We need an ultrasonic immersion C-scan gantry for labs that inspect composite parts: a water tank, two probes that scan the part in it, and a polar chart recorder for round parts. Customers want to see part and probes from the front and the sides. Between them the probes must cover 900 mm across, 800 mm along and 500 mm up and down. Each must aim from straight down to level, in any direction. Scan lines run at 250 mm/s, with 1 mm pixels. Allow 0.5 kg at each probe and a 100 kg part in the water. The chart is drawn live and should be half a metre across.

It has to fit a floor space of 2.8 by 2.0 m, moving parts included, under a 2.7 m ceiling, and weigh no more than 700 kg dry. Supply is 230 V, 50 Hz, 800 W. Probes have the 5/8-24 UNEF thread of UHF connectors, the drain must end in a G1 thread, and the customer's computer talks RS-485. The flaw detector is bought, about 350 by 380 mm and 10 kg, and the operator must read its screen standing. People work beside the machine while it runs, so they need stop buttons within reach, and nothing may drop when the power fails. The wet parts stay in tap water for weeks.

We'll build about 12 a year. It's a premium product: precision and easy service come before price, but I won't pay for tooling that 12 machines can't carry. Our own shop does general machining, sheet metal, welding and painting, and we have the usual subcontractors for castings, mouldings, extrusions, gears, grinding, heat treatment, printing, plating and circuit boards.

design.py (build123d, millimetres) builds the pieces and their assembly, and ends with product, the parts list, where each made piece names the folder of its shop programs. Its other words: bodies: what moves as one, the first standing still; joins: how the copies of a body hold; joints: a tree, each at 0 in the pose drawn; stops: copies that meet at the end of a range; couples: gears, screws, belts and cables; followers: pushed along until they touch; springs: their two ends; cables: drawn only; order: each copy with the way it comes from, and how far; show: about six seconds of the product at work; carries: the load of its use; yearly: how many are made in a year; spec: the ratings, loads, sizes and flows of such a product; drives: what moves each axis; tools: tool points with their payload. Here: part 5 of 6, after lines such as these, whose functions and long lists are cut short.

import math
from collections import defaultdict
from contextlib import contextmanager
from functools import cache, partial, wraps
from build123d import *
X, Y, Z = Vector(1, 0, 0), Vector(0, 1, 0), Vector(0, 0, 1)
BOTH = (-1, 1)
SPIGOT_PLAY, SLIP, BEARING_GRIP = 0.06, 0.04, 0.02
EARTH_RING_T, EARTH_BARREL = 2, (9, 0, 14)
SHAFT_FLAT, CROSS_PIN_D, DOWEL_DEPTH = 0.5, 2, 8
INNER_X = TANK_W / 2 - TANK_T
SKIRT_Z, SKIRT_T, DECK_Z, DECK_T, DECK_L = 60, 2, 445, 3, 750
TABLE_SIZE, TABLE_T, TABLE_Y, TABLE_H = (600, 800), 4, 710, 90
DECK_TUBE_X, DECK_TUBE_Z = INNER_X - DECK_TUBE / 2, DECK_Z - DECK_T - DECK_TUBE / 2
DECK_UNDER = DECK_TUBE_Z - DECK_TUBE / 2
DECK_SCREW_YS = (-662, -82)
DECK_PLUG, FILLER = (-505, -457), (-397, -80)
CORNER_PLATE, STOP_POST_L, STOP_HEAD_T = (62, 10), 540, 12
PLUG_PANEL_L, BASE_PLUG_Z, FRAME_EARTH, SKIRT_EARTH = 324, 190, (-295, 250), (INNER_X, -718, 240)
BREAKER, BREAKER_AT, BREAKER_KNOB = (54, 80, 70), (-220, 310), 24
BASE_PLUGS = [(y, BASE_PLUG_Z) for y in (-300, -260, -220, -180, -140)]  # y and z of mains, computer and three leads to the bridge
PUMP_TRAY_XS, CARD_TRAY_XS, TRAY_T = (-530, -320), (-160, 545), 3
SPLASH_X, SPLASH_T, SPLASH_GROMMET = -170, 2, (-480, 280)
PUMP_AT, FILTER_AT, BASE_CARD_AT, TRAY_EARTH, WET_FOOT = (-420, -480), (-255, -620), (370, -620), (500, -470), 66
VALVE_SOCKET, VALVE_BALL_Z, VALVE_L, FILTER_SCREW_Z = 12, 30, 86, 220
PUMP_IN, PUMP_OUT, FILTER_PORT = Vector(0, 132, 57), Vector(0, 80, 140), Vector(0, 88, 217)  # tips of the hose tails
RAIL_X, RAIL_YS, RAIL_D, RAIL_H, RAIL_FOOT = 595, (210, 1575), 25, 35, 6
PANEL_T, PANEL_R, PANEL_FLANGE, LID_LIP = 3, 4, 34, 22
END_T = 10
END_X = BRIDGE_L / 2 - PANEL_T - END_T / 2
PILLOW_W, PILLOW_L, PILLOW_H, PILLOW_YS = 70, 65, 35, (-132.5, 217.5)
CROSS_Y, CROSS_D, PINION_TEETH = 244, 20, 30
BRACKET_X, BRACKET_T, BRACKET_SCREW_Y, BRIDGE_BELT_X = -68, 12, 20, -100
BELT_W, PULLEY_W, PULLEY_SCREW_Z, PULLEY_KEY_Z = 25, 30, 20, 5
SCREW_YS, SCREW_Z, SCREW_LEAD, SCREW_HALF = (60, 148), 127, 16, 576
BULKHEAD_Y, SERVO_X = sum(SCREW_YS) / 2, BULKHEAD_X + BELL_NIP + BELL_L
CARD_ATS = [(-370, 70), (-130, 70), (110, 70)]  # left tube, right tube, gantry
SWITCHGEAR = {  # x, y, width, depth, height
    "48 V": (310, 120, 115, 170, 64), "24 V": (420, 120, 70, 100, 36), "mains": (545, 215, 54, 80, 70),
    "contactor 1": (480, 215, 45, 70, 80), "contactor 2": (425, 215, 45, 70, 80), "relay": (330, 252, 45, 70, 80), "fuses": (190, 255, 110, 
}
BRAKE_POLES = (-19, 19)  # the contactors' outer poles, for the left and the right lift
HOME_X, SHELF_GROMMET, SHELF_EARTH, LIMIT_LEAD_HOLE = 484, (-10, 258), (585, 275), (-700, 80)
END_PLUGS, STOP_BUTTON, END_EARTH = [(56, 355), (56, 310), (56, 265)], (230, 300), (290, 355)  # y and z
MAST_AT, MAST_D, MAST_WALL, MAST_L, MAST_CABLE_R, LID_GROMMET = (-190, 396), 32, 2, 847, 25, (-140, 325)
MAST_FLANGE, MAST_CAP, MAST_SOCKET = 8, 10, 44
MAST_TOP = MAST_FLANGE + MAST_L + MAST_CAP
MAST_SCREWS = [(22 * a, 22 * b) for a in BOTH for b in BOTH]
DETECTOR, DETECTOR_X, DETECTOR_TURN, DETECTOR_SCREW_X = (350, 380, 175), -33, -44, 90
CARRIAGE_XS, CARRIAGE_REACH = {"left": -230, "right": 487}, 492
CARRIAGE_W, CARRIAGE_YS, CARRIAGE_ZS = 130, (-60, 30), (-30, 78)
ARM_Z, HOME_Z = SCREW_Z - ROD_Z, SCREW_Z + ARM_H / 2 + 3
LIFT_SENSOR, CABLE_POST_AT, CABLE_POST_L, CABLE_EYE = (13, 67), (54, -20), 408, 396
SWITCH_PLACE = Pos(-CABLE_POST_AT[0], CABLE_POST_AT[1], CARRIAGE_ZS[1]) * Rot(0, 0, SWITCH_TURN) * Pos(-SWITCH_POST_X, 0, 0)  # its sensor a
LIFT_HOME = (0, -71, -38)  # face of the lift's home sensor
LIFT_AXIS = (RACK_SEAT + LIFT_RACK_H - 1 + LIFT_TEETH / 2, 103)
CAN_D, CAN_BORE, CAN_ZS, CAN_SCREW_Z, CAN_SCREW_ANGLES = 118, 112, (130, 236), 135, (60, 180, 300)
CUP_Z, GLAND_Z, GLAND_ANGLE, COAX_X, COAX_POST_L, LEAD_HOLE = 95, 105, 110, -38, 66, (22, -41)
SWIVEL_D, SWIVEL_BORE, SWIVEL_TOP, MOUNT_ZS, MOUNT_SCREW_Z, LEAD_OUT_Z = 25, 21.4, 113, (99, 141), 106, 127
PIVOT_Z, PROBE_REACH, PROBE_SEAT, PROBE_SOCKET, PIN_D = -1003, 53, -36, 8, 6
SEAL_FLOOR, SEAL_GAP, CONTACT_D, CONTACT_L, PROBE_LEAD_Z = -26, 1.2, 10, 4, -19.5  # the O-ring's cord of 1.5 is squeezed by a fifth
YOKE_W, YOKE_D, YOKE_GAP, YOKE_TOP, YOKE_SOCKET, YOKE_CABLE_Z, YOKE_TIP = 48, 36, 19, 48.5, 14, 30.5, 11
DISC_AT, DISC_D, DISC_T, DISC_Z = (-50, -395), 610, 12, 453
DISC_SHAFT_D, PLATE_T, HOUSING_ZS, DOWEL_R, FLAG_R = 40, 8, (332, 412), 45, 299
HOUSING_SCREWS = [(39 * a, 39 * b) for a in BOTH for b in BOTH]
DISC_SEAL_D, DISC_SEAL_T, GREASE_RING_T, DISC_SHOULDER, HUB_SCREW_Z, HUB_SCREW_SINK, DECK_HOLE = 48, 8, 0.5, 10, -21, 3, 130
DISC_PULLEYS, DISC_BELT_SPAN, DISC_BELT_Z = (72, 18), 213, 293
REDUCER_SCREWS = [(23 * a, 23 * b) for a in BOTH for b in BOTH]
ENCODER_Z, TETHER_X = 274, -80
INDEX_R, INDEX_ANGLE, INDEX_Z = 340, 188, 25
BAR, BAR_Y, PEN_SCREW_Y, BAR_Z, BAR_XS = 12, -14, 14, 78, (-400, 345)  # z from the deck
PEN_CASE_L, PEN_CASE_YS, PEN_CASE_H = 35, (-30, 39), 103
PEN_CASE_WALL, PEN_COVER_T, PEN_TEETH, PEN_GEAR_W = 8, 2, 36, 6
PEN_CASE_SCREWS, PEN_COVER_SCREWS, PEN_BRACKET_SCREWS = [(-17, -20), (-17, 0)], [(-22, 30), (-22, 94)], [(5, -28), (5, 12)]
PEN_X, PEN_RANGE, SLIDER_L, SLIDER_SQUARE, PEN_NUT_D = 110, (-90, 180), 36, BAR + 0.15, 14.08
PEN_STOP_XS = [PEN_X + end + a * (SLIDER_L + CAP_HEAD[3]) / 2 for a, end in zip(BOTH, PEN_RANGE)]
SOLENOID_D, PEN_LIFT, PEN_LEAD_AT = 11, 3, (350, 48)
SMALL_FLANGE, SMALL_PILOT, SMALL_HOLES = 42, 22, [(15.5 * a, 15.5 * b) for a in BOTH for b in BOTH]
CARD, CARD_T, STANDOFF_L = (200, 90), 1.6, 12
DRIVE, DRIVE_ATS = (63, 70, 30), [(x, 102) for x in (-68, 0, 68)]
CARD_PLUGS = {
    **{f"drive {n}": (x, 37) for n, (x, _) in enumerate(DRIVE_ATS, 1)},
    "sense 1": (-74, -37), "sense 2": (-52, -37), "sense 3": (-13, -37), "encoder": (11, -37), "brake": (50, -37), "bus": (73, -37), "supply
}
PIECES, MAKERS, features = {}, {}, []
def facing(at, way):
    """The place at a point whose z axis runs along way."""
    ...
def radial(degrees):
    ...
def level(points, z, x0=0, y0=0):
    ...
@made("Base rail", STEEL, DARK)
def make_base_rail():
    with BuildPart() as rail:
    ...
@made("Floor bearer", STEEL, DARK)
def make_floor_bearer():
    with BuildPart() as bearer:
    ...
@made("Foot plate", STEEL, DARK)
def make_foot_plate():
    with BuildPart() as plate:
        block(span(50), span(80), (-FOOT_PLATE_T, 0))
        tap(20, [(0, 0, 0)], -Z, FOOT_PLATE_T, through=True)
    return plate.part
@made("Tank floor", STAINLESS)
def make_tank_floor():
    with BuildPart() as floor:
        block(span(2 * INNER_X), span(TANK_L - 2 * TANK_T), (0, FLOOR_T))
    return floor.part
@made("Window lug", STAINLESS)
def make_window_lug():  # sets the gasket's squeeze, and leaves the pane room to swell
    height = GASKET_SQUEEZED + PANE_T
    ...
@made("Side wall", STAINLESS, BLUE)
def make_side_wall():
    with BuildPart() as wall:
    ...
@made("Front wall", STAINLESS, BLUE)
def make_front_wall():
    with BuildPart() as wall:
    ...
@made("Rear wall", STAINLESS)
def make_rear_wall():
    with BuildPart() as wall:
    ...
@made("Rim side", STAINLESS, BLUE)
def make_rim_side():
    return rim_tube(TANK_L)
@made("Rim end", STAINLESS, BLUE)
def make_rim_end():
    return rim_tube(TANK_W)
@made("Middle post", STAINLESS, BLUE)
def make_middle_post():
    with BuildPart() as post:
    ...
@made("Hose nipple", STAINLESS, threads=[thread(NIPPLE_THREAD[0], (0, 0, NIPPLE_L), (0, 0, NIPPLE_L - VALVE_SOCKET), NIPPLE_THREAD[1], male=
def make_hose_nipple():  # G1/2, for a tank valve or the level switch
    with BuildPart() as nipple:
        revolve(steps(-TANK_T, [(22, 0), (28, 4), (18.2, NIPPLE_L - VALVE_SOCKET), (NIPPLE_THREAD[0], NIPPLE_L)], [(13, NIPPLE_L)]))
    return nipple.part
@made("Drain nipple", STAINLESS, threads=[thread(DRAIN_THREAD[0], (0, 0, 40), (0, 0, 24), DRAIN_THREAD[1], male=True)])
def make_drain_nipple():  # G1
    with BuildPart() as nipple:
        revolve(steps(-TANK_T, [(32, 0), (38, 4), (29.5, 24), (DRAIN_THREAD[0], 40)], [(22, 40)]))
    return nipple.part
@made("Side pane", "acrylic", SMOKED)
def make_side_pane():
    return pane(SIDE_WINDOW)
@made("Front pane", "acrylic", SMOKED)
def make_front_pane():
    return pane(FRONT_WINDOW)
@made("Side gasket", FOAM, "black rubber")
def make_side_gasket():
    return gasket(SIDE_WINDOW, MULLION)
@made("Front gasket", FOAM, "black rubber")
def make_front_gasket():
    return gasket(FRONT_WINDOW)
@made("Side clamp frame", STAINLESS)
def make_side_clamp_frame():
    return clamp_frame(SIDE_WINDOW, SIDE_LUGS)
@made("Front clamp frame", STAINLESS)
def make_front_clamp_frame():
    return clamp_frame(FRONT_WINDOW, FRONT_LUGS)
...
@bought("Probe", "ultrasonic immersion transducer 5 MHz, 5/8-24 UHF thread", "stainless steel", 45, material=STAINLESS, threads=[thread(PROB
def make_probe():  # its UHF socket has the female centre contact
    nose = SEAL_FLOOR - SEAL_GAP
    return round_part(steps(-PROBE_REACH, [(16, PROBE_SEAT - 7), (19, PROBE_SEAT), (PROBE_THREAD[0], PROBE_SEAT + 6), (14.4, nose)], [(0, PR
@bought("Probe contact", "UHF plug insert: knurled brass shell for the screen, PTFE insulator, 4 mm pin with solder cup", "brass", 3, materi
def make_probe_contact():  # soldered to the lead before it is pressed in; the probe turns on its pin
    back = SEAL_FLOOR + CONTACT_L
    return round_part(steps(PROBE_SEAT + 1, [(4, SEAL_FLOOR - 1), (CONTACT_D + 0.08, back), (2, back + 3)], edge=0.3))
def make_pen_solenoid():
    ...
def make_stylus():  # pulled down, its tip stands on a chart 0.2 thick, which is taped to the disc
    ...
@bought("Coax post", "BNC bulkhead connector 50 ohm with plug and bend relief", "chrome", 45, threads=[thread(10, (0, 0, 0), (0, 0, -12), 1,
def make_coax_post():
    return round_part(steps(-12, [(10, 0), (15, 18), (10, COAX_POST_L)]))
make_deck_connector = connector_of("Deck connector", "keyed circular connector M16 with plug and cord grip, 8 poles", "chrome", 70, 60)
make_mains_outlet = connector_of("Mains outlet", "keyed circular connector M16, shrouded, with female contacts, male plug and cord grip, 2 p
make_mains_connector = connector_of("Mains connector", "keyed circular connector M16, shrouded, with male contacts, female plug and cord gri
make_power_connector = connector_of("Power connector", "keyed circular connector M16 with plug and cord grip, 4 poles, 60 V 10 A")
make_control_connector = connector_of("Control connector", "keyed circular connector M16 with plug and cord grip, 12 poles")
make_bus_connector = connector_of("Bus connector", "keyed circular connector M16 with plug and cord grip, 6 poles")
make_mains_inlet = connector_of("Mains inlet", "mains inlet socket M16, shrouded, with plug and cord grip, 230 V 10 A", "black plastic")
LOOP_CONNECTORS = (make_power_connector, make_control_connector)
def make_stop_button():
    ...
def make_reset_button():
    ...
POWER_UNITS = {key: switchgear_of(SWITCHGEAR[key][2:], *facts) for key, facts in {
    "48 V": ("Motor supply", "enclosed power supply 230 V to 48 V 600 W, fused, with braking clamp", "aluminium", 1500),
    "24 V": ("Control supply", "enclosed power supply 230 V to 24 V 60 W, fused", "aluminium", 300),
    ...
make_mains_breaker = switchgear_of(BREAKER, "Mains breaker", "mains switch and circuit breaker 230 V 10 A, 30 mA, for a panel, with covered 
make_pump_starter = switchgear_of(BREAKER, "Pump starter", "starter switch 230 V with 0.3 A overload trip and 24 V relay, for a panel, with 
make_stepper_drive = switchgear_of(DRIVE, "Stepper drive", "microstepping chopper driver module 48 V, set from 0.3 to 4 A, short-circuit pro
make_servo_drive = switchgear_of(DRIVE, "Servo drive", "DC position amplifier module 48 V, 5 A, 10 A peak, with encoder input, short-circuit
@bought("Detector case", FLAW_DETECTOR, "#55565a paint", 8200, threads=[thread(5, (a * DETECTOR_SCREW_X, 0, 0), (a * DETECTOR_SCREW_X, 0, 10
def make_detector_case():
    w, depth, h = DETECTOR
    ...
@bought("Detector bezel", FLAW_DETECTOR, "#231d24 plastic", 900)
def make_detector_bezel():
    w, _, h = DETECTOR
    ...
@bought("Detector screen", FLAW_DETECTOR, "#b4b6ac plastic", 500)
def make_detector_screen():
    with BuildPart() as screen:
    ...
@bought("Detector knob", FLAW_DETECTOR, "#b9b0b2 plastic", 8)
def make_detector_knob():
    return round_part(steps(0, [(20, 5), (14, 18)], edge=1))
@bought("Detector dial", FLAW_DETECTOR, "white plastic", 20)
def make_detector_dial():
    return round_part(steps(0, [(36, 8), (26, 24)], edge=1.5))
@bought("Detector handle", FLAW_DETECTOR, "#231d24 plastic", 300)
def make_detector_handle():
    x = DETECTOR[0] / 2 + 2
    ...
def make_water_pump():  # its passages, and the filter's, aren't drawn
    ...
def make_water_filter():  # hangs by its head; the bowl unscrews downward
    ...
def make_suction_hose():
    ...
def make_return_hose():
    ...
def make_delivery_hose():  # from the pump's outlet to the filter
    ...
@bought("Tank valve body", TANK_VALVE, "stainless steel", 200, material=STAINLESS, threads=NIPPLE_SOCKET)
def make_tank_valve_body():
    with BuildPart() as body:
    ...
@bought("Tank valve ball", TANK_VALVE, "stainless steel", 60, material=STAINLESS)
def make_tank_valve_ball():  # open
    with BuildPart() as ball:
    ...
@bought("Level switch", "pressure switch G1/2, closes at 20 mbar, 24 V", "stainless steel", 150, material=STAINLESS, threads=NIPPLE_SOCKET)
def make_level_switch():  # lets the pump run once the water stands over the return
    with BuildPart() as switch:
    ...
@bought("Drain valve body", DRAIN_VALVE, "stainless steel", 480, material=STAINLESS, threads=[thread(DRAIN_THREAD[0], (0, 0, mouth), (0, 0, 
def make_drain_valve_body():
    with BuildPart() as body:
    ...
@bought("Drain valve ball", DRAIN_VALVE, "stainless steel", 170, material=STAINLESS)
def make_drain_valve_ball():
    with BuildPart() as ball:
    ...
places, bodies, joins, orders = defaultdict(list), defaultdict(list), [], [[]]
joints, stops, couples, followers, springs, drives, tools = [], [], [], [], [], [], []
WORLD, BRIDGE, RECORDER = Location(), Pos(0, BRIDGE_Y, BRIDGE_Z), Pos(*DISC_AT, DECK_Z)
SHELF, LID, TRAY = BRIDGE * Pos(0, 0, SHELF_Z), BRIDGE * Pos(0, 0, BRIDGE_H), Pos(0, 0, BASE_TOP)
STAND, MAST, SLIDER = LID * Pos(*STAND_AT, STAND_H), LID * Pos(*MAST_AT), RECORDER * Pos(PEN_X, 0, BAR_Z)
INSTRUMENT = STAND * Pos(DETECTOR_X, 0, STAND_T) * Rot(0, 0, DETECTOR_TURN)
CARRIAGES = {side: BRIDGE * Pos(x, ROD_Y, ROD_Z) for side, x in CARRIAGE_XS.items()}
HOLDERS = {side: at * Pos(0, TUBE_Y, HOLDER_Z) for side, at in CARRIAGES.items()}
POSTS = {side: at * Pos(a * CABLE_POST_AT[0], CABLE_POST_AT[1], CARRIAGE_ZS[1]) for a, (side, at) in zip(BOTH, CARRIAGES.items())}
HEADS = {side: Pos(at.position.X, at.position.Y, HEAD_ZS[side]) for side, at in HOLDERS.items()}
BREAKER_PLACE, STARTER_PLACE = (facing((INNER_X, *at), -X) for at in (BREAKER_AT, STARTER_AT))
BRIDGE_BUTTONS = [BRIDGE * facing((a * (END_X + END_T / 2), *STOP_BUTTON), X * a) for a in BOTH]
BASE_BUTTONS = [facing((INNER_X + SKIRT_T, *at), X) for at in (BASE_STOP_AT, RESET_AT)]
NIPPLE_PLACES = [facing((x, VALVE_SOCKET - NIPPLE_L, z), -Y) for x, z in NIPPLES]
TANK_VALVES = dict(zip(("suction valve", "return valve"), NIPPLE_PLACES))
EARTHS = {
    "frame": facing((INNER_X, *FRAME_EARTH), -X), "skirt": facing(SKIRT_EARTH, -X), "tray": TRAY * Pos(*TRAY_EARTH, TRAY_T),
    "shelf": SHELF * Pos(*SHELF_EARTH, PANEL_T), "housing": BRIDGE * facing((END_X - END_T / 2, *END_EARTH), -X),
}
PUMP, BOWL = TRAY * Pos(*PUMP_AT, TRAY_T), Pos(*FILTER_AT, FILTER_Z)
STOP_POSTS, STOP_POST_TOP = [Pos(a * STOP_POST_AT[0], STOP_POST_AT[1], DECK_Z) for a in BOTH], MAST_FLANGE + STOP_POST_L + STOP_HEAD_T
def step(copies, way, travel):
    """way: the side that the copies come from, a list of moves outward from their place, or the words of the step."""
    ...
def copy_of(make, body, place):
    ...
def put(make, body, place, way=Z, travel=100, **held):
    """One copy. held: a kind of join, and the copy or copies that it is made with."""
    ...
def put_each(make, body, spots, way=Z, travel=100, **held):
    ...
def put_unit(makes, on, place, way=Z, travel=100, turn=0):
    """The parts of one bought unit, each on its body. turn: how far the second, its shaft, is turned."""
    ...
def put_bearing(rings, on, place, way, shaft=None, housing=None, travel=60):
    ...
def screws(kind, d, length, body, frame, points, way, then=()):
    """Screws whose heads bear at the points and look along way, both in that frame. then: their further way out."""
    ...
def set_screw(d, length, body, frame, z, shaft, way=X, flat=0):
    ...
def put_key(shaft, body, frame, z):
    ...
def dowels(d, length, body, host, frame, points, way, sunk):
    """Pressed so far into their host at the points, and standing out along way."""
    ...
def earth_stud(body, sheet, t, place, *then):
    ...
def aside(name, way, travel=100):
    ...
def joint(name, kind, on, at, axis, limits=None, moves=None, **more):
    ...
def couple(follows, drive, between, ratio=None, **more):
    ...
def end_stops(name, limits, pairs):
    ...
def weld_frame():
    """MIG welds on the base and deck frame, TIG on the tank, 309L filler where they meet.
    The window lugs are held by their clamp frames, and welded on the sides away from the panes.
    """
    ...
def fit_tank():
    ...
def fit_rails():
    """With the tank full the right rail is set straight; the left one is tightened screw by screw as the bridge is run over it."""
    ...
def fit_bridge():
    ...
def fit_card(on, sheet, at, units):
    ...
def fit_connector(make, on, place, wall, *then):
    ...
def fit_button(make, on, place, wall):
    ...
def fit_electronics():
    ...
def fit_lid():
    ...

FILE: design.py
def fit_disc_drive():
    on, axis, face = "frame", Pos(*DISC_AT), Pos(*DISC_AT) * Pos(DISC_BELT_SPAN, 0, DECK_UNDER - PLATE_T)
    bottom, top = HOUSING_ZS
    with aside("disc spindle", Z, 200):
        housing = put(make_bearing_housing, on, axis * Pos(0, 0, DECK_UNDER))
        put_bearing(DISC_BEARING, ("disc", on), axis * facing((0, 0, top), -Z), Z, "Disc shaft-1", housing)  # cup and cone are pressed apart from each other
        put_bearing(DISC_BEARING, ("disc", on), axis * Pos(0, 0, bottom), -Z, housing=housing)  # its cone slides on the shaft, and the nut sets the play
        put(make_disc_shaft, "disc", axis * Pos(0, 0, top), Z, 200)
        put(make_disc_seal, on, axis * Pos(0, 0, top), press=housing)
        put(make_grease_ring, "disc", axis * facing((0, 0, bottom), -Z), -Z)
        put(make_disc_lock_nut, "disc", axis * facing((0, 0, bottom - GREASE_RING_T), -Z), -Z)
    screws("Cap", 6, 25, on, axis, level(HOUSING_SCREWS, top + DISC_SEAL_T), Z)
    hub = put(make_disc_hub, "disc", axis * Pos(0, 0, DISC_Z))
    set_screw(8, 12, "disc", axis, DISC_Z + HUB_SCREW_Z, DISC_SHAFT_D, flat=HUB_SCREW_SINK)
    dowels(6, 16, "disc", hub, axis, [(DOWEL_R, 0, DISC_Z)], Z, 10)
    wheel, drive_wheel = (axis * Pos(x, 0, DISC_BELT_Z) for x in (0, DISC_BELT_SPAN))
    put_key(30, "disc", wheel, PULLEY_KEY_Z)
    big = put(make_disc_pulley, "disc", wheel, -Z, 70)
    set_screw(8, 10, "disc", wheel, PULLEY_SCREW_Z, 30, Y)
    with aside("disc motor", -Z):
        motor = put_unit((make_disc_motor_case, make_disc_motor_output), (on, "disc drive"), face)
        put_key(14, "disc drive", drive_wheel, PULLEY_KEY_Z)
        small = put(make_reducer_pulley, "disc drive", drive_wheel, -Z)
        set_screw(6, 8, "disc drive", drive_wheel, PULLEY_SCREW_Z, 14, Y)
    screws("Cap", 6, 16, on, face, level(REDUCER_SCREWS, PLATE_T), Z)
    band = put(make_disc_belt, on, wheel, {"in_place": "wound"})  # endless, and slipped over the pulleys
    put(make_tether_post, on, axis * Pos(TETHER_X, 0, ENCODER_Z), -Z, 40)
    screws("Cap", 5, 16, on, axis, [(TETHER_X, 0, DECK_UNDER)], Z)
    _, rotor = put_unit((make_disc_encoder_case, make_disc_encoder_rotor), (on, "disc"), axis * Pos(0, 0, ENCODER_Z), -Z, 40)
    joins.append([rotor, "Disc shaft-1", "clamp"])
    screws("Button", 5, 10, on, axis, [(TETHER_X, 0, ENCODER_Z - 1.5)], -Z)
    joint("disc", "hinge", on, axis * Pos(0, 0, top), Z)
    joint("disc drive", "hinge", on, face, Z)
    couple("disc drive", "disc", [small, big], belt=band)
    drives.append({"joint": "disc", "by": motor, "rated": 20, "peak": 24, "speed": 120})  # 6 Nm x 4


def fit_recorder():
    on, (left, right) = "frame", BAR_XS
    case, bar = RECORDER * Pos(left, 0, 0), RECORDER * Pos(0, BAR_Y, BAR_Z)
    turn = -90 / PEN_TEETH
    spindle = RECORDER * facing((0, PEN_SCREW_Y, BAR_Z), X) * Rot(0, 0, turn)
    housing = put(make_pen_gear_case, on, case)
    put(make_flanged_bush, on, spindle * Pos(0, 0, left), X, press=housing)
    face = case * facing((0, PEN_SCREW_Y, BAR_Z - PEN_TEETH), X)
    motor = put_unit(SMALL_MOTOR, (on, "pen rotor"), face, X, turn=turn)
    screws("Cap", 3, 10, on, face, level(SMALL_HOLES, 4), Z)
    put(make_pen_bar, on, bar, X)
    screws("Cap", 5, 20, on, bar, [(left - 10, 0, 0)], -X)
    low = screws("Cap", 3, 6, on, bar, [(PEN_STOP_XS[0], -BAR / 2, 0)], -Y)
    with aside("pen slider", X, 800):
        body = put(make_pen_slider, "pen", SLIDER)
        pair = [copy_of(make_pen_screw, "pen screw", spindle), copy_of(make_pen_nut, "pen", spindle * Pos(0, 0, PEN_X))]
        step(pair, X, 600)
        joins.append([pair[1], body, "press"])
        set_screw(4, 8, "pen", SLIDER * Pos(0, PEN_SCREW_Y, 0), 0, PEN_NUT_D, -Z)
    high = screws("Cap", 3, 6, on, bar, [(PEN_STOP_XS[1], -BAR / 2, 0)], -Y)
    with aside("bar bracket", X):
        bracket = put(make_bar_bracket, on, RECORDER * Pos(right, 0, 0))
        put(make_flanged_bush, on, spindle * facing((0, 0, right), -Z), -X, press=bracket)
    screws("Cap", 5, 20, on, bar, [(right + 10, 0, 0)], X)
    put(make_thrust_washer, on, spindle * facing((0, 0, left - PEN_CASE_WALL), -Z), -X)  # the gear is set against it
    gears = []
    for turning, z in (("pen rotor", BAR_Z - PEN_TEETH), ("pen screw", BAR_Z)):
        gear = case * facing((-9, PEN_SCREW_Y, z), -X) * Rot(0, 0, -turn)
        gears.append(put(make_pen_gear, turning, gear, -X))
        set_screw(3, 4, turning, gear, 9, 5, flat=SHAFT_FLAT)
        joint(turning, "hinge", on, gear, X)
    put(make_pen_case_cover, on, case * Pos(-PEN_CASE_L, 0, 0), -X)
    screws("Button", 3, 8, on, case, [(-PEN_CASE_L - PEN_COVER_T, y, z) for y, z in PEN_COVER_SCREWS], -X)
    joint("pen", "slide", on, SLIDER, X, PEN_RANGE)
    end_stops("pen", PEN_RANGE, [[body, *low], [body, *high]])
    couple("pen screw", "pen", pair, -180, unit=True)
    couple("pen rotor", "pen screw", gears, -1)
    drives.append({"joint": "pen", "by": motor, "rated": 30, "peak": 90, "speed": 20})  # 0.1 Nm at half current, on a lead of 2 at 30 %


def fit_hoses():
    on, port = "frame", facing(FILTER_PORT, Y)
    suction, back = (place * Pos(0, 0, VALVE_L) for place in TANK_VALVES.values())
    runs = {
        make_suction_hose: {"Water pump-1": PUMP * facing(PUMP_IN, Y), "Tank valve body-1": suction},
        make_delivery_hose: {"Water pump-1": PUMP * Pos(PUMP_OUT), "Water filter-1": BOWL * Rot(0, 0, 90) * port},
        make_return_hose: {"Water filter-1": BOWL * port, "Tank valve body-2": back},
    }
    for make, tails in runs.items():
        tips = list(tails.values())
        line = put(make, on, tips[0], {"in_place": "threaded"}, press=list(tails))  # bent, and stretched over both tails
        for tip in tips:
            put(make_hose_clip, on, tip * Pos(0, 0, -14), {"along": line}, clamp=line)


def fit_plug_panel():
    on = "frame"
    for make, at in zip((make_mains_inlet, make_bus_connector, make_mains_outlet, *LOOP_CONNECTORS), BASE_PLUGS):
        fit_connector(make, on, facing((INNER_X + SKIRT_T, *at), X), SKIRT_T, Y * -700)
    earth_stud(on, "Plug panel-1", SKIRT_T, EARTHS["frame"], Y * -700)
    for make, place in zip((make_stop_button, make_reset_button), BASE_BUTTONS):
        fit_button(make, on, place, SKIRT_T)
    for make, place in ((make_mains_breaker, BREAKER_PLACE), (make_pump_starter, STARTER_PLACE)):
        put(make, on, place, [X * -60, Z * 300])
        screws("Button", 4, 10, on, place, [(0, y, -SKIRT_T) for y in unit_screws(BREAKER[1])], -Z)

def fit_extension():
    on = "frame"
    fit_plug_panel()
    fit_disc_drive()
    with aside("card tray", [Z * 10, Y * -800]):
        tray = put(make_card_tray, on, TRAY)
        fit_card(on, tray, TRAY * Pos(*BASE_CARD_AT), (make_servo_drive, make_stepper_drive))
        earth_stud(on, tray, TRAY_T, EARTHS["tray"])
    with aside("pump tray", [Z * 10, Y * -800]):
        put(make_pump_tray, on, TRAY)
        put(make_water_pump, on, PUMP)
        screws("Cap", 5, 16, on, TRAY, level(pump_screws(), TRAY_T + 5), Z)
        put_each(make_small_nut, on, [TRAY * facing(at, -Z) for at in level(pump_screws(), 0)], -Z)
    screws("Button", 5, 12, on, TRAY, level(tray_screws(PUMP_TRAY_XS) + tray_screws(CARD_TRAY_XS), TRAY_T), Z)
    put(make_water_filter, on, BOWL, -Y, 300)
    screws("Cap", 5, 16, on, WORLD, filter_screws(SPLASH_X + SPLASH_T), X)
    put_each(make_small_nut, on, [facing(at, -X) for at in filter_screws(SPLASH_X - 5)], -X, 30)
    fit_hoses()
    with aside("deck", Z):
        deck = put(make_deck, on, Pos(0, 0, DECK_Z))
        put(make_deck_cap, on, Pos(*FILLER, DECK_Z), snap=deck)
        put(make_deck_grommet, on, RECORDER * Pos(0, 0, -DECK_T), snap=deck)
        put(make_lead_sleeve, on, RECORDER * Pos(*PEN_LEAD_AT), glue=deck)
        put_each(make_lead_sleeve, on, STOP_POSTS, glue=deck)
        index = RECORDER * Rot(0, 0, INDEX_ANGLE) * Pos(INDEX_R, 0, 0)
        put(make_index_holder, on, index)
        put(make_index_sensor, on, index * facing((DISC_D / 2 + 1 - INDEX_R, 0, INDEX_Z), X), radial(INDEX_ANGLE))
        put(make_sensor_nut, on, index * facing((10, 0, INDEX_Z), X), radial(INDEX_ANGLE))
        fit_connector(make_deck_connector, on, Pos(*DECK_PLUG, DECK_Z), DECK_T)
        with aside("recorder", Z):
            fit_recorder()
        screws("Cap", 4, 10, on, RECORDER, level(recorder_screws(), -DECK_T), -Z)
    screws("Button", 5, 12, on, WORLD, [(a * DECK_TUBE_X, y, DECK_Z) for a in BOTH for y in DECK_SCREW_YS], Z)
    disc = Pos(*DISC_AT, DISC_Z)
    put(make_disc, "disc", disc, [Z * 8, X * 20, Y * -700])
    screws("Button", 8, 35, "disc", disc, [(0, 0, DISC_T)], Z)
    screws("Cap", 6, 10, "disc", disc, [radial(INDEX_ANGLE) * FLAG_R + Z * DISC_T], Z)  # the index sensor's flag
    pen = put_unit((make_pen_solenoid, make_stylus), ("pen", "pen lift"), SLIDER)
    set_screw(4, 8, "pen", SLIDER, -8, SOLENOID_D - SLIP)
    joint("pen lift", "slide", "pen", SLIDER, Z, (0, PEN_LIFT))  # down while the detector's gate finds sound material
    end_stops("pen lift", (0, PEN_LIFT), [pen, pen])
    drives.append({"joint": "pen lift", "by": pen, "rated": 1, "peak": 1.5, "speed": 150})
    for side, post in zip(CARRIAGE_XS, STOP_POSTS):
        with aside(f"{side} stop post", Z):
            put(make_mast_foot, on, post)
            put(make_stop_post, on, post * Pos(0, 0, MAST_FLANGE))
            set_screw(6, 6, on, post, 40, MAST_D, Y)
            put(make_stop_head, on, post * Pos(0, 0, MAST_FLANGE + STOP_POST_L))
            set_screw(6, 6, on, post, MAST_FLANGE + STOP_POST_L - 14, MAST_D, Y)
            put(make_stop_button, on, post * Pos(0, 0, STOP_POST_TOP))
        screws("Cap", 5, 20, on, post, level(MAST_SCREWS, MAST_FLANGE), Z)
    with aside("skirt", -Y, 800):  # comes off alone, for filter, pump, card and belt
        earth_stud(on, put(make_skirt, on, WORLD), SKIRT_T, EARTHS["skirt"])
    for a in BOTH:
        screws("Button", 5, 12, on, WORLD, [(a * (INNER_X + SKIRT_T), y, z) for y, z in skirt_screws(a)], X * a)


# ---------------------------------------------------------------- Cables

cables = []
GREY, WHITE, SHEATH, EARTH = "#62656c plastic", "#b9b7bc plastic", "black rubber", "#9db52c plastic"
COAX_D, HEAD_CABLE_D, MAINS_D, MOTOR_CABLE_D, LEAD_D, PROBE_LEAD_D = 5, 6, 8, 6, 3, 1.8


def spots(frame, *points):
    return [(frame * Pos(point)).position for point in points]


def lay(d, finish, *runs):
    """Each run is a body and the corners that the cable is led round on it; between two runs it hangs free."""
    through = []
    for body, corners in runs:
        points = [Vector(corner) for corner in corners]
        legs = [b - a for a, b in zip(points, points[1:])]
        room = [leg.length / (1 if k in (0, len(legs) - 1) else 2) for k, leg in enumerate(legs)]
        bends = [0, *(min(5 * d, before, after) for before, after in zip(room, room[1:])), 0]
        for start, leg, before, after in zip(points, legs, bends, bends[1:]):
            marks = [before, leg.length - after] if leg.length - before - after > 0.5 else [before]
            through += [[body, start + leg.normalized() * mark, leg.normalized()] for mark in marks]
    cables.append({"d": d, "finish": finish, "through": through})


def plug(card, name):
    """The way into a plug of a drive card, from above."""
    return spots(card, (*CARD_PLUGS[name], STANDOFF_L + CARD_T + 1))


def ledge(place, size, end, across):
    return spots(place, (across, end * (size[1] / 2 - 7), size[2] - 14))


def terminal(key, end, across=0):
    return ledge(SHELF * Pos(*SWITCHGEAR[key][:2], PANEL_T), SWITCHGEAR[key][2:], end, across)


def drive_ledge(card, n, end, across=-15):
    """Toward the card lie a drive's signal and supply terminals, behind it those of motor and encoder."""
    return ledge(card * Pos(*DRIVE_ATS[n - 1], PANEL_T), DRIVE, end, across)


def jumper(d, finish, body, start, end):
    (a,), (b,) = start, end
    z = max(a.Z, b.Z) + 6 * d
    lay(d, finish, (body, [a, (a.X, a.Y, z), (b.X, b.Y, z), b]))


def to_earth(name):
    return spots(EARTHS[name] * Pos(EARTH_BARREL), (0, 0, 45), (0, 0, 0))


def loom(start, end):
    """Over the shelf from one upright end to another, by way of the trunk behind it, each cable in a lane of its own."""
    a, b = start[-1], end[0]
    _, y, z = (SHELF * Pos(0, 330 + 9 * (len(cables) % 5), 132 + 9 * (len(cables) // 5 % 6))).position
    trunk = [Vector(a.X, y, z), Vector(b.X, y, z)] if abs(a.X - b.X) > 130 else []
    return [*start, Vector(a.X, a.Y, z), *(p for p in trunk if math.dist((p.X, p.Y), (b.X, b.Y)) > 66), Vector(b.X, b.Y, z), *end]


def through_grommet(frame, at, k, *zs):
    return spots(frame * Pos(*at), *(radial(60 * k) * 9.5 + Z * z for z in zs))


def over_mast(start, hole, aim, lean, drop):
    """Up the mast from one bearing to that of a hole in its head, over the top, and down toward aim into its loop."""
    up = [radial(start + (hole - start) * k / 3) * MAST_CABLE_R + Z * (400 + 100 * k) for k in range(4)]
    top = radial(hole) * MAST_CABLE_R + Z * (MAST_TOP + 21)
    out = top + radial((hole + aim) / 2) * 42
    return spots(MAST, *up, top, out, out + radial(aim) * lean - Z * drop)


def wire_probe(side):
    head, r = HEADS[side], 8.3
    pivot, coil = head * Pos(0, 0, PIVOT_Z), [radial(200 + 45 * k) * 44 + Z * (LEAD_OUT_Z + 4.5 * k) for k in range(16)]
    lay(PROBE_LEAD_D, SHEATH,
        (f"{side} tilt", spots(pivot, *((x, 0, PROBE_LEAD_Z) for x in (-1, -8, -14)), (-30, 0, -28))),
        (f"{side} swivel", spots(pivot, (-32, 0, YOKE_CABLE_Z), (-r, 0, YOKE_CABLE_Z)) + spots(head, (-r, 0, LEAD_OUT_Z), (-41, 0, LEAD_OUT_Z), *coil[:7])),
        (f"{side} tube", spots(head, *coil[9:], (COAX_X, 0, 205), (COAX_X, 0, CAN_ZS[1] - 8))))


def wire_head(side, card, holes, aim, socket, sag, drops):
    tube, carriage, head, post = f"{side} tube", f"{side} carriage", HEADS[side], POSTS[side]
    back, gland, tip = radial(aim + 180), radial(GLAND_ANGLE), Vector(COAX_X, 0, CAN_ZS[1] + 4 + COAX_POST_L)
    splice = [gland * r + Z * GLAND_Z for r in (34, 50)]
    rear = spots(INSTRUMENT, (socket, DETECTOR[1] / 2, 120), (socket, DETECTOR[1] / 2 + 30, 120))
    lay(COAX_D, GREY, ("bridge", rear + over_mast(holes[0] + 60, holes[0], aim, 0.6 * sag, drops[0])), (tube, spots(head, tip + back * (36 + 0.66 * sag) - Z * sag, tip + back * 36 + Z * 18, tip + Z * 18, tip)))
    feed = loom(drive_ledge(card, 2, 1), through_grommet(LID, LID_GROMMET, holes[1] // 60, 60))
    lay(HEAD_CABLE_D, GREY, ("bridge", feed + over_mast(360 * (aim > 0), holes[1], aim, 0.6 * sag, drops[1])), (tube, spots(head, gland * 170 + back * 0.5 * sag + Z * (GLAND_Z - 0.8 * sag), gland * 112 + Z * GLAND_Z, splice[1])))
    feed = loom(drive_ledge(card, 1, 1), through_grommet(LID, LID_GROMMET, holes[2] // 60, 60))
    eye = spots(post, (-12, 70, CABLE_EYE - 6), (0, 38, CABLE_EYE), (0, -28, CABLE_EYE), (0, -28, CABLE_EYE - 50), (0, -12, CABLE_EYE - 130), (0, -12, 120))
    lay(HEAD_CABLE_D, GREY, ("bridge", feed + over_mast(360 * (aim > 0), holes[2], aim, 0.22 * sag, drops[2])), (carriage, eye))
    branches = {1: [plug(card, "sense 1")], 2: [drive_ledge(card, 3, 1), plug(card, "sense 2"), plug(card, "encoder")]}
    for n, starts in branches.items():  # cores that branch off the two cables
        (b,) = drive_ledge(card, n, 1)
        for (a,) in starts:
            lay(LEAD_D, SHEATH, ("bridge", [a, a + Z * 55, b + Z * 50, b + Z * 75]))
    (x, z), holder = LIFT_AXIS, HOLDERS[side]
    under = spots(holder, (x + 15, 30, 166), (x + 15, -75, 166), (x + 45, -100, z + 10), (x + 45, -130, z - 75), (x, -130, z - 75), (x, -130, z - 32))
    lay(COAX_D, GREY, (carriage, [eye[-1], eye[-1] - Z * 20, eye[-1] - Z * 30 - Y * 36, *under]))
    sensor = CARRIAGES[side] * SWITCH_PLACE * Pos(LIFT_SENSOR[0], 0, LIFT_SENSOR[1])
    lay(LEAD_D, SHEATH, (carriage, [*spots(sensor, (0, 11, 0), (0, 42, 0), (0, 42, 34), (0, -20, 34)), eye[-1] - Z * 19 - Y * 2, eye[-1]]))
    edge = math.copysign(CARRIAGE_W / 2 + LEAD_D, CARRIAGE_XS[side])
    below = spots(CARRIAGES[side] * Pos(LIFT_HOME), (0, 70, 0), (0, 82, 0), (edge, 82, 0), (edge, 26, 0), (edge, 26, 200))
    lay(LEAD_D, SHEATH, (carriage, [*below, eye[-1] - Z * 15, eye[-1]]))
    hole_x, hole_y = LEAD_HOLE
    lay(LEAD_D, SHEATH, (tube, spots(head, (hole_x, hole_y, 77), (hole_x, hole_y, GLAND_Z + 2), *(radial(a) * 40 + Z * (GLAND_Z + 2) for a in (-20, 25, 70)), *splice)))
    lay(LEAD_D, SHEATH, (tube, spots(head, (-hole_x, hole_y, 66), (-hole_x, hole_y, GLAND_Z + 2), *(radial(a) * 40 + Z * (GLAND_Z + 2) for a in (195, 150)), *splice)))
    coil = [radial(340 + 45 * k) * 37 + Z * (200 - 5 * k) for k in range(19)]
    lay(LEAD_D, SHEATH, (f"{side} swivel", spots(head, radial(300) * 15 + Z * 203, radial(300) * 35 + Z * 203, *coil[:7])), (tube, spots(head, *coil[9:], *splice)))
    wire_probe(side)


def wire_bridge():
    on, cards, inner = "bridge", [SHELF * Pos(*at) for at in CARD_ATS], END_X + END_T / 2 - 16
    mains, power, bus = (spots(BRIDGE, (inner, y, z), (inner - reach, y, z), (inner - reach, y + 80, 240), (inner - reach, y + 160, 240)) for (y, z), reach in zip(END_PLUGS, (110, 80, 50)))
    lay(MAINS_D, SHEATH, (on, loom(mains, terminal("mains", 1))))
    for name in ("shelf", "housing"):
        lay(LEAD_D, EARTH, (on, mains[:2] + spots(BRIDGE, (inner - 110, 230, END_EARTH[1])) + to_earth(name)))
    for key, across in (("48 V", -14), ("24 V", 0)):
        lay(MOTOR_CABLE_D, SHEATH, (on, loom(terminal("mains", -1, across), terminal(key, -1))))
    for k, end in enumerate([*(plug(card, "supply") for card in cards), terminal("relay", -1, -15), power[::-1]]):
        lay(4, SHEATH, (on, loom(terminal("24 V", 1, 12 * k - 24), end)))
    for k, start in enumerate([*(spots(place, (0, 0, -45), (0, 0, -70)) for place in BRIDGE_BUTTONS), bus]):
        lay(4, SHEATH, (on, loom(start, terminal("relay", 1, 12 * k - 12))))
    lay(LEAD_D, GREY, (on, loom(terminal("relay", -1, -5), plug(cards[2], "bus"))))
    for key, across in (("contactor 1", 5), ("contactor 2", 15)):
        lay(4, SHEATH, (on, loom(terminal("relay", -1, across), terminal(key, -1, -12))))
    lay(MOTOR_CABLE_D, SHEATH, (on, loom(terminal("48 V", 1), terminal("contactor 1", -1, 10))))
    jumper(MOTOR_CABLE_D, SHEATH, on, terminal("contactor 1", 1), terminal("contactor 2", 1))
    lay(MOTOR_CABLE_D, SHEATH, (on, loom(terminal("contactor 2", -1, 10), terminal("fuses", 1))))
    for k, end in enumerate([*(drive_ledge(card, n, -1, 15) for card in cards for n in (1, 2, 3)), power[::-1]]):
        lay(5, SHEATH, (on, loom(terminal("fuses", -1, 9 * k - 45), end)))
    for card in cards:
        for n in (1, 2, 3):
            jumper(LEAD_D, GREY, on, plug(card, f"drive {n}"), drive_ledge(card, n, -1))
    for start, card in zip([bus, *(plug(card, "bus") for card in cards[:0:-1])], cards[::-1]):
        lay(4, GREY, (on, loom(start, plug(card, "bus"))))
    for k, (start, socket) in enumerate(((terminal("mains", -1, 14), 20), (bus, -20)), 1):
        rear = spots(INSTRUMENT, (socket, DETECTOR[1] / 2 + 50, 40), (socket, DETECTOR[1] / 2, 40))
        lay(MOTOR_CABLE_D, SHEATH, (on, loom(start, through_grommet(LID, LID_GROMMET, k, 70 + 8 * k)) + spots(MAST, (-60, -30, 70 + 8 * k)) + rear))
    gantry = cards[2]
    lay(MOTOR_CABLE_D, SHEATH, (on, loom(drive_ledge(gantry, 1, 1), spots(SHELF, (*SHELF_GROMMET, -94)))))
    for n, (a, y) in enumerate(zip(BOTH, SCREW_YS), 2):
        lay(MOTOR_CABLE_D, SHEATH, (on, loom(drive_ledge(gantry, n, 1), spots(BRIDGE, (SERVO_X + 100 - 10 * n, y, SCREW_Z + 39)))))
        lay(4, GREY, (on, loom(drive_ledge(gantry, n, 1, 15), spots(BRIDGE, (SERVO_X + 131 - 8 * n, y, SCREW_Z + 28)))))
        lay(LEAD_D, SHEATH, (on, loom(plug(gantry, f"sense {n}"), spots(BRIDGE, (a * HOME_X, BULKHEAD_Y, HOME_Z + 70)))))
    x, y = -RAIL_X - PILLOW_W / 2 - 12, PILLOW_YS[0] + 12.5
    switch = spots(BRIDGE, (x, y, -45), (x, y + 60, -45), (*LIMIT_LEAD_HOLE, -45))
    lay(LEAD_D, SHEATH, (on, loom(switch, plug(gantry, "sense 1"))))
    wire_head("left", cards[0], (120, 240, 180), 280, -100, 40, (540, 800, 680))
    wire_head("right", cards[1], (60, 0, -60), -38, -130, 200, (380, 400, 300))
    for card, pole in zip(cards, BRAKE_POLES):  # each lift's brake is fed through both contactors
        (lift,) = drive_ledge(card, 1, 1)
        lay(LEAD_D, SHEATH, (on, loom(plug(card, "brake"), terminal("contactor 1", -1, pole))))
        jumper(LEAD_D, SHEATH, on, terminal("contactor 1", 1, pole), terminal("contactor 2", 1, pole))
        lay(LEAD_D, SHEATH, (on, loom(terminal("contactor 2", -1, pole), [lift + Z * 75])))
    (x, y), encoder_x = SHELF_GROMMET, BRACKET_X + 161  # the bridge servo's encoder
    lay(4, GREY, (on, loom(drive_ledge(gantry, 1, 1, 15), spots(SHELF, (x + 8, y, 0), (x + 8, y, -60), (encoder_x, CROSS_Y, -60), (encoder_x, CROSS_Y, -103)))))


def wire_base():
    on, card, wall, plate = "frame", TRAY * Pos(*BASE_CARD_AT), INNER_X + SKIRT_T, END_X + END_T / 2

    def inlet(k, reach):
        return [Vector(wall - depth, *BASE_PLUGS[k]) for depth in (16, 16 + reach)]

    def from_switch(place, end, across):
        (at,) = ledge(place, BREAKER, end, across)
        return [at, at - X * 58]

    def upward(start, z):
        return [*start, Vector(start[0].X, start[0].Y, z)]

    def through_wall(beside):
        return [Vector(SPLASH_X + x, SPLASH_GROMMET[0] + beside, SPLASH_GROMMET[1]) for x in (50, -50)]

    from_breaker, from_starter = partial(from_switch, BREAKER_PLACE), partial(from_switch, STARTER_PLACE)
    for k, ((y, z), (base_y, base_z)) in enumerate(zip(END_PLUGS, BASE_PLUGS[2:])):  # hanging loops: mains, power and control
        x, floor = plate + 78 - 9 * k, 730 - 12 * k
        lay(MAINS_D, WHITE, ("bridge", spots(BRIDGE, (plate + 30, y, z), (x, y, z), (x - 25, y, 0), (x - 40, y + 40, -150))),
            (on, [(floor, 800, 5), (floor, base_y + 120, 5), (floor, base_y, base_z), (wall + 30, base_y, base_z)]))
    lay(MOTOR_CABLE_D, SHEATH, (on, inlet(0, 100) + from_breaker(1, -14)[::-1]))
    lay(MOTOR_CABLE_D, SHEATH, (on, from_breaker(-1, 14) + inlet(2, 100)[::-1]))
    lay(MOTOR_CABLE_D, SHEATH, (on, from_breaker(-1, -14) + from_starter(-1, -14)[::-1]))
    lay(MOTOR_CABLE_D, SHEATH, (on, from_starter(1, -14) + [(400, -260, 160), (0, -440, 160)] + through_wall(-6) + spots(PUMP, (120, 0, 57), (44, 0, 57))))
    lay(4, SHEATH, (on, from_starter(1, 0) + [(400, -245, 160), (0, -425, 160)] + through_wall(6) + spots(NIPPLE_PLACES[2], (0, 0, 200), (0, 0, 60))))
    lay(4, SHEATH, (on, from_starter(1, 14) + inlet(4, 100)[::-1]))
    for k, place in enumerate(BASE_BUTTONS):
        x = 455 + 10 * k
        lay(4, SHEATH, (on, spots(place, (0, 0, -45), (0, 0, x - wall)) + [(x, -200, 240)] + inlet(4, wall - 16 - x)[::-1]))
    (left, right), stop, back = STOP_POSTS, BASE_BUTTONS[0], STOP_POST_TOP - 45  # the front buttons are in series with the base's
    lay(LEAD_D, SHEATH, (on, spots(right, (0, 0, back), (0, 0, -55)) + spots(stop, (0, 6, -100), (0, 6, -45))))
    lay(LEAD_D, SHEATH, (on, spots(left, (0, 0, back), (0, 0, -165)) + through_wall(-12)[::-1] + [(-120, -680, 385), (480, -680, 385)] + spots(stop, (0, -6, -118), (0, -6, -45))))
    for k in (0, 2):
        lay(LEAD_D, EARTH, (on, inlet(k, 45) + to_earth("frame")))
    for name in ("tray", "skirt"):
        lay(LEAD_D, EARTH, (on, to_earth("frame")[::-1] + to_earth(name)))
    lay(4, GREY, (on, inlet(1, 25) + [(557, -240, 225), (557, -160, 225)] + inlet(4, 25)[::-1]))
    lay(4, GREY, (on, upward(plug(card, "bus"), 225) + [(515, -300, 225)] + inlet(1, 65)[::-1]))
    for start in (plug(card, "supply"), drive_ledge(card, 1, -1, 15), drive_ledge(card, 2, -1, 15)):
        lay(5, SHEATH, (on, upward(start, BASE_PLUG_Z + 10) + inlet(3, 150)[::-1]))
    for n in (1, 2):
        jumper(LEAD_D, GREY, on, plug(card, f"drive {n}"), drive_ledge(card, n, -1))
    axis = Pos(*DISC_AT)
    lay(MOTOR_CABLE_D, SHEATH, (on, upward(drive_ledge(card, 1, 1), 232) + spots(axis, (DISC_BELT_SPAN + 160, 27, 232), (DISC_BELT_SPAN + 160, 27, DECK_UNDER - PLATE_T - 63))))
    lay(4, GREY, (on, upward(drive_ledge(card, 1, 1, 15), ENCODER_Z - 12) + spots(axis, (0, -165, ENCODER_Z - 12), (0, -29, ENCODER_Z - 12))))
    for d, start, z in ((MOTOR_CABLE_D, drive_ledge(card, 2, 1), 8), (LEAD_D, plug(card, "sense 1"), -8)):
        dry, wet = (at + Z * z for at in through_wall(0))
        lay(d, SHEATH, (on, upward(start, dry.Z) + [(0, dry.Y - 40, dry.Z), dry, wet, (*DECK_PLUG, wet.Z), (*DECK_PLUG, DECK_Z - 16)]))
    for a in BOTH:  # the two cores of a flat lead that stands on edge; its bow gives the pen its travel
        z, (x, y) = 11 + a / 2, PEN_LEAD_AT
        rising = spots(RECORDER * Pos(x, y + a / 2), (100, 0, -28), (0, 0, -28), (0, 0, BAR_Z + z), (-50, 0, BAR_Z + z), (-100, 90, BAR_Z + z))
        lay(1, SHEATH, (on, upward(plug(card * Pos(1.25 * a, 0), "brake"), 240) + rising), ("pen", spots(SLIDER, (50, y + 90, z), (0, y, z), (0, 20, z), (12 * a, 12, z), (12 * a, 0, z), (6.5 * a, 0, z))))
    x, motor_z = BAR_XS[0] + 30, BAR_Z - PEN_TEETH
    loop = spots(RECORDER, (x - 34, -75, 113), (x - 22, -80, 65), (x - 32, -70, 18), (x, -35, 18), (x, PEN_SCREW_Y - 16, motor_z - 9))
    lay(7, WHITE, (on, [(*DECK_PLUG, DECK_Z + 60), (*DECK_PLUG, DECK_Z + 113), *loop]))
    index = spots(RECORDER * Rot(0, 0, INDEX_ANGLE), (DISC_D / 2 + 51, 0, INDEX_Z), (DISC_D / 2 + 90, 0, INDEX_Z), (DISC_D / 2 + 125, 0, 78))
    lay(LEAD_D, SHEATH, (on, [*index, (*DECK_PLUG, DECK_Z + 78), (*DECK_PLUG, DECK_Z + 60)]))


def round_scan(angle, r=80):
    """Bridge and left carriage lead the probe round the table's middle; the disc follows its angle, and the pen its radius."""
    x, y, _ = Y * TABLE_Y + radial(angle) * r - HEADS["left"].position
    return {"left carriage": round(x), "bridge": round(y), "disc": angle, "pen": r - PEN_X}

def copies(name):
    return [place * MAKERS[name]() for place in places[name]]


weld_frame()
fit_tank()
fit_rails()
fit_bridge()
fit_electronics()
fit_lid()
fit_extension()
wire_bridge()
wire_base()

if __name__ == "__main__":
    assembly = Compound(children=[
        *copies("Base rail"),  # Base rail
        *copies("Floor bearer"),  # Floor bearer
        *copies("Foot plate"),  # Foot plate
        *copies("Tank floor"),  # Tank floor
        *copies("Table locator"),  # Table locator
        *copies("Front wall"),  # Front wall
        *copies("Rear wall"),  # Rear wall
        *copies("Hose nipple"),  # Hose nipple
        *copies("Drain nipple"),  # Drain nipple
        *copies("Window lug"),  # Window lug
        *copies("Rim end"),  # Rim end
        *copies("Side wall"),  # Side wall
        *copies("Rim side"),  # Rim side
        *copies("Middle post"),  # Middle post
        *copies("Left rail pad"),  # Left rail pad
        *copies("Deck post"),  # Deck post
        *copies("Deck rail"),  # Deck rail
        *copies("Rail pad"),  # Rail pad
        *copies("Trip dog"),  # Trip dog
        *copies("Splash wall"),  # Splash wall
        *copies("Deck bar"),  # Deck bar
        *copies("Corner plate"),  # Corner plate
        *copies("Bearing plate"),  # Bearing plate
        *copies("Plug panel"),  # Plug panel
        *copies("Wall grommet"),  # Wall grommet
        *copies("Rivet nut"),  # Rivet nut
        *copies("Levelling foot"),  # Levelling foot
        *copies("Foot nut"),  # Foot nut
        *copies("Front gasket"),  # Front gasket
        *copies("Front pane"),  # Front pane
        *copies("Front clamp frame"),  # Front clamp frame
        *copies("Button screw M6x12"),  # Button screw M6x12
        *copies("Side gasket"),  # Side gasket
        *copies("Side pane"),  # Side pane
        *copies("Side clamp frame"),  # Side clamp frame
        *copies("Vent plug"),  # Vent plug
        *copies("Drain valve body"),  # Drain valve body
        *copies("Drain valve ball"),  # Drain valve ball
        *copies("Tank valve body"),  # Tank valve body
        *copies("Tank valve ball"),  # Tank valve ball
        *copies("Level switch"),  # Level switch
        *copies("Table foot"),  # Table foot
        *copies("Table nut"),  # Table nut
        *copies("Table leg"),  # Table leg
        *copies("Work table"),  # Work table
        *copies("Button screw M8x16"),  # Button screw M8x16
        *copies("Rail support"),  # Rail support
        *copies("Rail shaft"),  # Rail shaft
        *copies("Cap screw M6x25"),  # Cap screw M6x25
        *copies("Cap screw M6x12"),  # Cap screw M6x12
        *copies("Bridge rack"),  # Bridge rack
        *copies("Cap screw M6x20"),  # Cap screw M6x20
        *copies("Pillow block"),  # Pillow block
        *copies("Rail bushing"),  # Rail bushing
        *copies("Set screw M6x12"),  # Set screw M6x12
        *copies("Dowel 6x16"),  # Dowel 6x16
        *copies("End stop"),  # End stop
        *copies("Rail buffer"),  # Rail buffer
        *copies("Cap screw M6x50"),  # Cap screw M6x50
        *copies("Rear stop"),  # Rear stop
        *copies("Cap screw M6x45"),  # Cap screw M6x45
        *copies("Beam"),  # Beam
        *copies("Motor bracket"),  # Motor bracket
        *copies("Cross shaft"),  # Cross shaft
        *copies("Hanger"),  # Hanger
        *copies("Cross shaft bearing inner ring"),  # Cross shaft bearing inner ring
        *copies("Cross shaft bearing outer ring"),  # Cross shaft bearing outer ring
        *copies("Hanger shim"),  # Hanger shim
        *copies("Parallel key 6x6x32"),  # Parallel key 6x6x32
        *copies("Bridge pinion"),  # Bridge pinion
        *copies("Set screw M8x8"),  # Set screw M8x8
        *copies("Cross shaft pulley"),  # Cross shaft pulley
        *copies("Set screw M8x10"),  # Set screw M8x10
        *copies("Cross shaft coupling"),  # Cross shaft coupling
        *copies("Bridge motor stator"),  # Bridge motor stator
        *copies("Bridge motor rotor"),  # Bridge motor rotor
        *copies("Bridge motor pulley"),  # Bridge motor pulley
        *copies("Set screw M5x6"),  # Set screw M5x6
        *copies("Cap screw M5x30"),  # Cap screw M5x30
        *copies("Nut M5"),  # Nut M5
        *copies("Bridge belt"),  # Bridge belt
        *copies("Belt guard"),  # Belt guard
        *copies("Pinion guard"),  # Pinion guard
        *copies("Button screw M5x10"),  # Button screw M5x10
        *copies("Truck"),  # Truck
        *copies("Cable gland"),  # Cable gland
        *copies("Keel"),  # Keel
        *copies("Front panel"),  # Front panel
        *copies("Nameplate"),  # Nameplate
        *copies("Track"),  # Track
        *copies("Cap screw M5x16"),  # Cap screw M5x16
        *copies("Guide rod"),  # Guide rod
        *copies("Rod support"),  # Rod support
        *copies("Carriage"),  # Carriage
        *copies("Rod bushing"),  # Rod bushing
        *copies("Dowel 4x10"),  # Dowel 4x10
        *copies("Drive arm"),  # Drive arm
        *copies("Cap screw M6x80"),  # Cap screw M6x80
        *copies("Tube holder"),  # Tube holder
        *copies("Guide bush"),  # Guide bush
        *copies("Button screw M5x20"),  # Button screw M5x20
        *copies("Carriage buffer"),  # Carriage buffer
        *copies("Switch block"),  # Switch block
        *copies("Home sensor"),  # Home sensor
        *copies("Sensor nut"),  # Sensor nut
        *copies("Post stud"),  # Post stud
        *copies("Cable post"),  # Cable post
        *copies("Rod buffer"),  # Rod buffer
        *copies("Rod holder"),  # Rod holder
        *copies("Rod washer"),  # Rod washer
        *copies("Cap screw M8x75"),  # Cap screw M8x75
        *copies("Roller shoe"),  # Roller shoe
        *copies("Roller stud"),  # Roller stud
        *copies("Roller"),  # Roller
        *copies("Roller washer"),  # Roller washer
        *copies("Roller nut"),  # Roller nut
        *copies("Ball screw"),  # Ball screw
        *copies("Ball nut"),  # Ball nut
        *copies("Cap screw M5x20"),  # Cap screw M5x20
        *copies("Bulkhead"),  # Bulkhead
        *copies("Dowel 6x32"),  # Dowel 6x32
        *copies("Cap screw M6x35"),  # Cap screw M6x35
        *copies("Floating bearing inner ring"),  # Floating bearing inner ring
        *copies("Floating bearing outer ring"),  # Floating bearing outer ring
        *copies("Fixed bearing inner ring"),  # Fixed bearing inner ring
        *copies("Fixed bearing outer ring"),  # Fixed bearing outer ring
        *copies("Screw lock nut"),  # Screw lock nut
        *copies("Motor bell"),  # Motor bell
        *copies("Bellows coupling"),  # Bellows coupling
        *copies("Carriage motor stator"),  # Carriage motor stator
        *copies("Carriage motor rotor"),  # Carriage motor rotor
        *copies("Cap screw M5x75"),  # Cap screw M5x75
        *copies("Floor pan"),  # Floor pan
        *copies("Button screw M5x12"),  # Button screw M5x12
        *copies("Left end plate"),  # Left end plate
        *copies("Cap screw M5x25"),  # Cap screw M5x25
        *copies("Right end plate"),  # Right end plate
        *copies("Top bar"),  # Top bar
        *copies("Button screw M6x20"),  # Button screw M6x20
        *copies("Search tube"),  # Search tube
        *copies("Foot bush"),  # Foot bush
        *copies("Lift rack"),  # Lift rack
        *copies("Cap screw M3x6"),  # Cap screw M3x6
        *copies("Stop collar"),  # Stop collar
        *copies("Head flange"),  # Head flange
        *copies("Set screw M6x10"),  # Set screw M6x10
        *copies("Swivel bearing inner ring"),  # Swivel bearing inner ring
        *copies("Swivel bearing outer ring"),  # Swivel bearing outer ring
        *copies("Worm case"),  # Worm case
        *copies("Small stepper stator"),  # Small stepper stator
        *copies("Small stepper rotor"),  # Small stepper rotor
        *copies("Worm"),  # Worm
        *copies("Set screw M3x4"),  # Set screw M3x4
        *copies("Cap screw M3x10"),  # Cap screw M3x10
        *copies("Worm bearing inner ring"),  # Worm bearing inner ring
        *copies("Worm bearing outer ring"),  # Worm bearing outer ring
        *copies("Worm wheel"),  # Worm wheel
        *copies("Home magnet"),  # Home magnet
        *copies("Swivel home switch"),  # Swivel home switch
        *copies("Can base"),  # Can base
        *copies("Lead sleeve"),  # Lead sleeve
        *copies("Cap screw M5x70"),  # Cap screw M5x70
        *copies("Stop ring"),  # Stop ring
        *copies("Tilt mount"),  # Tilt mount
        *copies("Swivel tube"),  # Swivel tube
        *copies("Set screw M5x12"),  # Set screw M5x12
        *copies("Tilt shaft"),  # Tilt shaft
        *copies("Tilt stub"),  # Tilt stub
        *copies("Spring pin 2x12"),  # Spring pin 2x12
        *copies("Tilt motor stator"),  # Tilt motor stator
        *copies("Tilt motor rotor"),  # Tilt motor rotor
        *copies("Set screw M4x4"),  # Set screw M4x4
        *copies("Can"),  # Can
        *copies("Can lid"),  # Can lid
        *copies("Coax post"),  # Coax post
        *copies("Button screw M3x8"),  # Button screw M3x8
        *copies("Home collar"),  # Home collar
        *copies("Set screw M6x6"),  # Set screw M6x6
        *copies("Guide plunger"),  # Guide plunger
        *copies("Lift motor case"),  # Lift motor case
        *copies("Lift motor output"),  # Lift motor output
        *copies("Lift motor adapter"),  # Lift motor adapter
        *copies("Lift brake"),  # Lift brake
        *copies("Parallel key 4x4x20"),  # Parallel key 4x4x20
        *copies("Lift pinion"),  # Lift pinion
        *copies("Set screw M6x8"),  # Set screw M6x8
        *copies("Yoke"),  # Yoke
        *copies("Flanged bush"),  # Flanged bush
        *copies("Dowel 3x10"),  # Dowel 3x10
        *copies("Set screw M4x5"),  # Set screw M4x5
        *copies("Mitre gear"),  # Mitre gear
        *copies("Tilt spring"),  # Tilt spring
        *copies("Spring arbor"),  # Spring arbor
        *copies("Probe holder"),  # Probe holder
        *copies("Probe contact"),  # Probe contact
        *copies("Probe lead seal"),  # Probe lead seal
        *copies("Pivot pin"),  # Pivot pin
        *copies("Spring pin 2x10"),  # Spring pin 2x10
        *copies("Spring pin 2x18"),  # Spring pin 2x18
        *copies("Thrust washer"),  # Thrust washer
        *copies("Probe O-ring"),  # Probe O-ring
        *copies("Probe"),  # Probe
        *copies("Button screw M6x25"),  # Button screw M6x25
        *copies("Shelf"),  # Shelf
        *copies("Standoff"),  # Standoff
        *copies("Drive card"),  # Drive card
        *copies("Stepper drive"),  # Stepper drive
        *copies("Cap screw M4x10"),  # Cap screw M4x10
        *copies("Servo drive"),  # Servo drive
        *copies("Motor supply"),  # Motor supply
        *copies("Control supply"),  # Control supply
        *copies("Mains filter"),  # Mains filter
        *copies("Drive contactor"),  # Drive contactor
        *copies("Safety relay"),  # Safety relay
        *copies("Fuse block"),  # Fuse block
        *copies("Earth stud"),  # Earth stud
        *copies("Earth terminal"),  # Earth terminal
        *copies("Grommet"),  # Grommet
        *copies("Mains connector"),  # Mains connector
        *copies("Connector nut"),  # Connector nut
        *copies("Power connector"),  # Power connector
        *copies("Control connector"),  # Control connector
        *copies("Cap screw M5x10"),  # Cap screw M5x10
        *copies("Stop button"),  # Stop button
        *copies("Button nut"),  # Button nut
        *copies("Bridge limit switch"),  # Bridge limit switch
        *copies("Button screw M4x30"),  # Button screw M4x30
        *copies("Bridge lid"),  # Bridge lid
        *copies("Stand post"),  # Stand post
        *copies("Rear panel"),  # Rear panel
        *copies("Mast foot"),  # Mast foot
        *copies("Mast"),  # Mast
        *copies("Mast head"),  # Mast head
        *copies("Mast tip"),  # Mast tip
        *copies("Detector case"),  # Detector case
        *copies("Detector bezel"),  # Detector bezel
        *copies("Detector screen"),  # Detector screen
        *copies("Detector dial"),  # Detector dial
        *copies("Detector knob"),  # Detector knob
        *copies("Detector handle"),  # Detector handle
        *copies("Detector tray"),  # Detector tray
        *copies("Mains inlet"),  # Mains inlet
        *copies("Bus connector"),  # Bus connector
        *copies("Mains outlet"),  # Mains outlet
        *copies("Reset button"),  # Reset button
        *copies("Mains breaker"),  # Mains breaker
        *copies("Button screw M4x10"),  # Button screw M4x10
        *copies("Pump starter"),  # Pump starter
        *copies("Bearing housing"),  # Bearing housing
        *copies("Disc bearing inner ring"),  # Disc bearing inner ring
        *copies("Disc bearing outer ring"),  # Disc bearing outer ring
        *copies("Disc shaft"),  # Disc shaft
        *copies("Disc seal"),  # Disc seal
        *copies("Grease ring"),  # Grease ring
        *copies("Disc lock nut"),  # Disc lock nut
        *copies("Disc hub"),  # Disc hub
        *copies("Set screw M8x12"),  # Set screw M8x12
        *copies("Parallel key 8x7x32"),  # Parallel key 8x7x32
        *copies("Disc pulley"),  # Disc pulley
        *copies("Disc motor case"),  # Disc motor case
        *copies("Disc motor output"),  # Disc motor output
        *copies("Parallel key 5x5x32"),  # Parallel key 5x5x32
        *copies("Reducer pulley"),  # Reducer pulley
        *copies("Cap screw M6x16"),  # Cap screw M6x16
        *copies("Disc belt"),  # Disc belt
        *copies("Tether post"),  # Tether post
        *copies("Disc encoder case"),  # Disc encoder case
        *copies("Disc encoder rotor"),  # Disc encoder rotor
        *copies("Card tray"),  # Card tray
        *copies("Pump tray"),  # Pump tray
        *copies("Water pump"),  # Water pump
        *copies("Water filter"),  # Water filter
        *copies("Suction hose"),  # Suction hose
        *copies("Hose clip"),  # Hose clip
        *copies("Delivery hose"),  # Delivery hose
        *copies("Return hose"),  # Return hose
        *copies("Deck"),  # Deck
        *copies("Deck cap"),  # Deck cap
        *copies("Deck grommet"),  # Deck grommet
        *copies("Index holder"),  # Index holder
        *copies("Index sensor"),  # Index sensor
        *copies("Deck connector"),  # Deck connector
        *copies("Pen gear case"),  # Pen gear case
        *copies("Pen bar"),  # Pen bar
        *copies("Pen slider"),  # Pen slider
        *copies("Pen screw"),  # Pen screw
        *copies("Pen nut"),  # Pen nut
        *copies("Set screw M4x8"),  # Set screw M4x8
        *copies("Bar bracket"),  # Bar bracket
        *copies("Pen gear"),  # Pen gear
        *copies("Pen case cover"),  # Pen case cover
        *copies("Disc"),  # Disc
        *copies("Button screw M8x35"),  # Button screw M8x35
        *copies("Cap screw M6x10"),  # Cap screw M6x10
        *copies("Pen solenoid"),  # Pen solenoid
        *copies("Stylus"),  # Stylus
        *copies("Stop post"),  # Stop post
        *copies("Stop head"),  # Stop head
        *copies("Skirt"),  # Skirt
    ])

product = {
    "name": "Ultrasonic immersion C-scan gantry",
    "yearly": 12,
    "pieces": PIECES,
    "bodies": bodies,
    "joins": joins,
    "joints": joints,
    "stops": stops,
    "couples": couples,
    "followers": followers,
    "springs": springs,
    "drives": drives,
    "tools": tools,
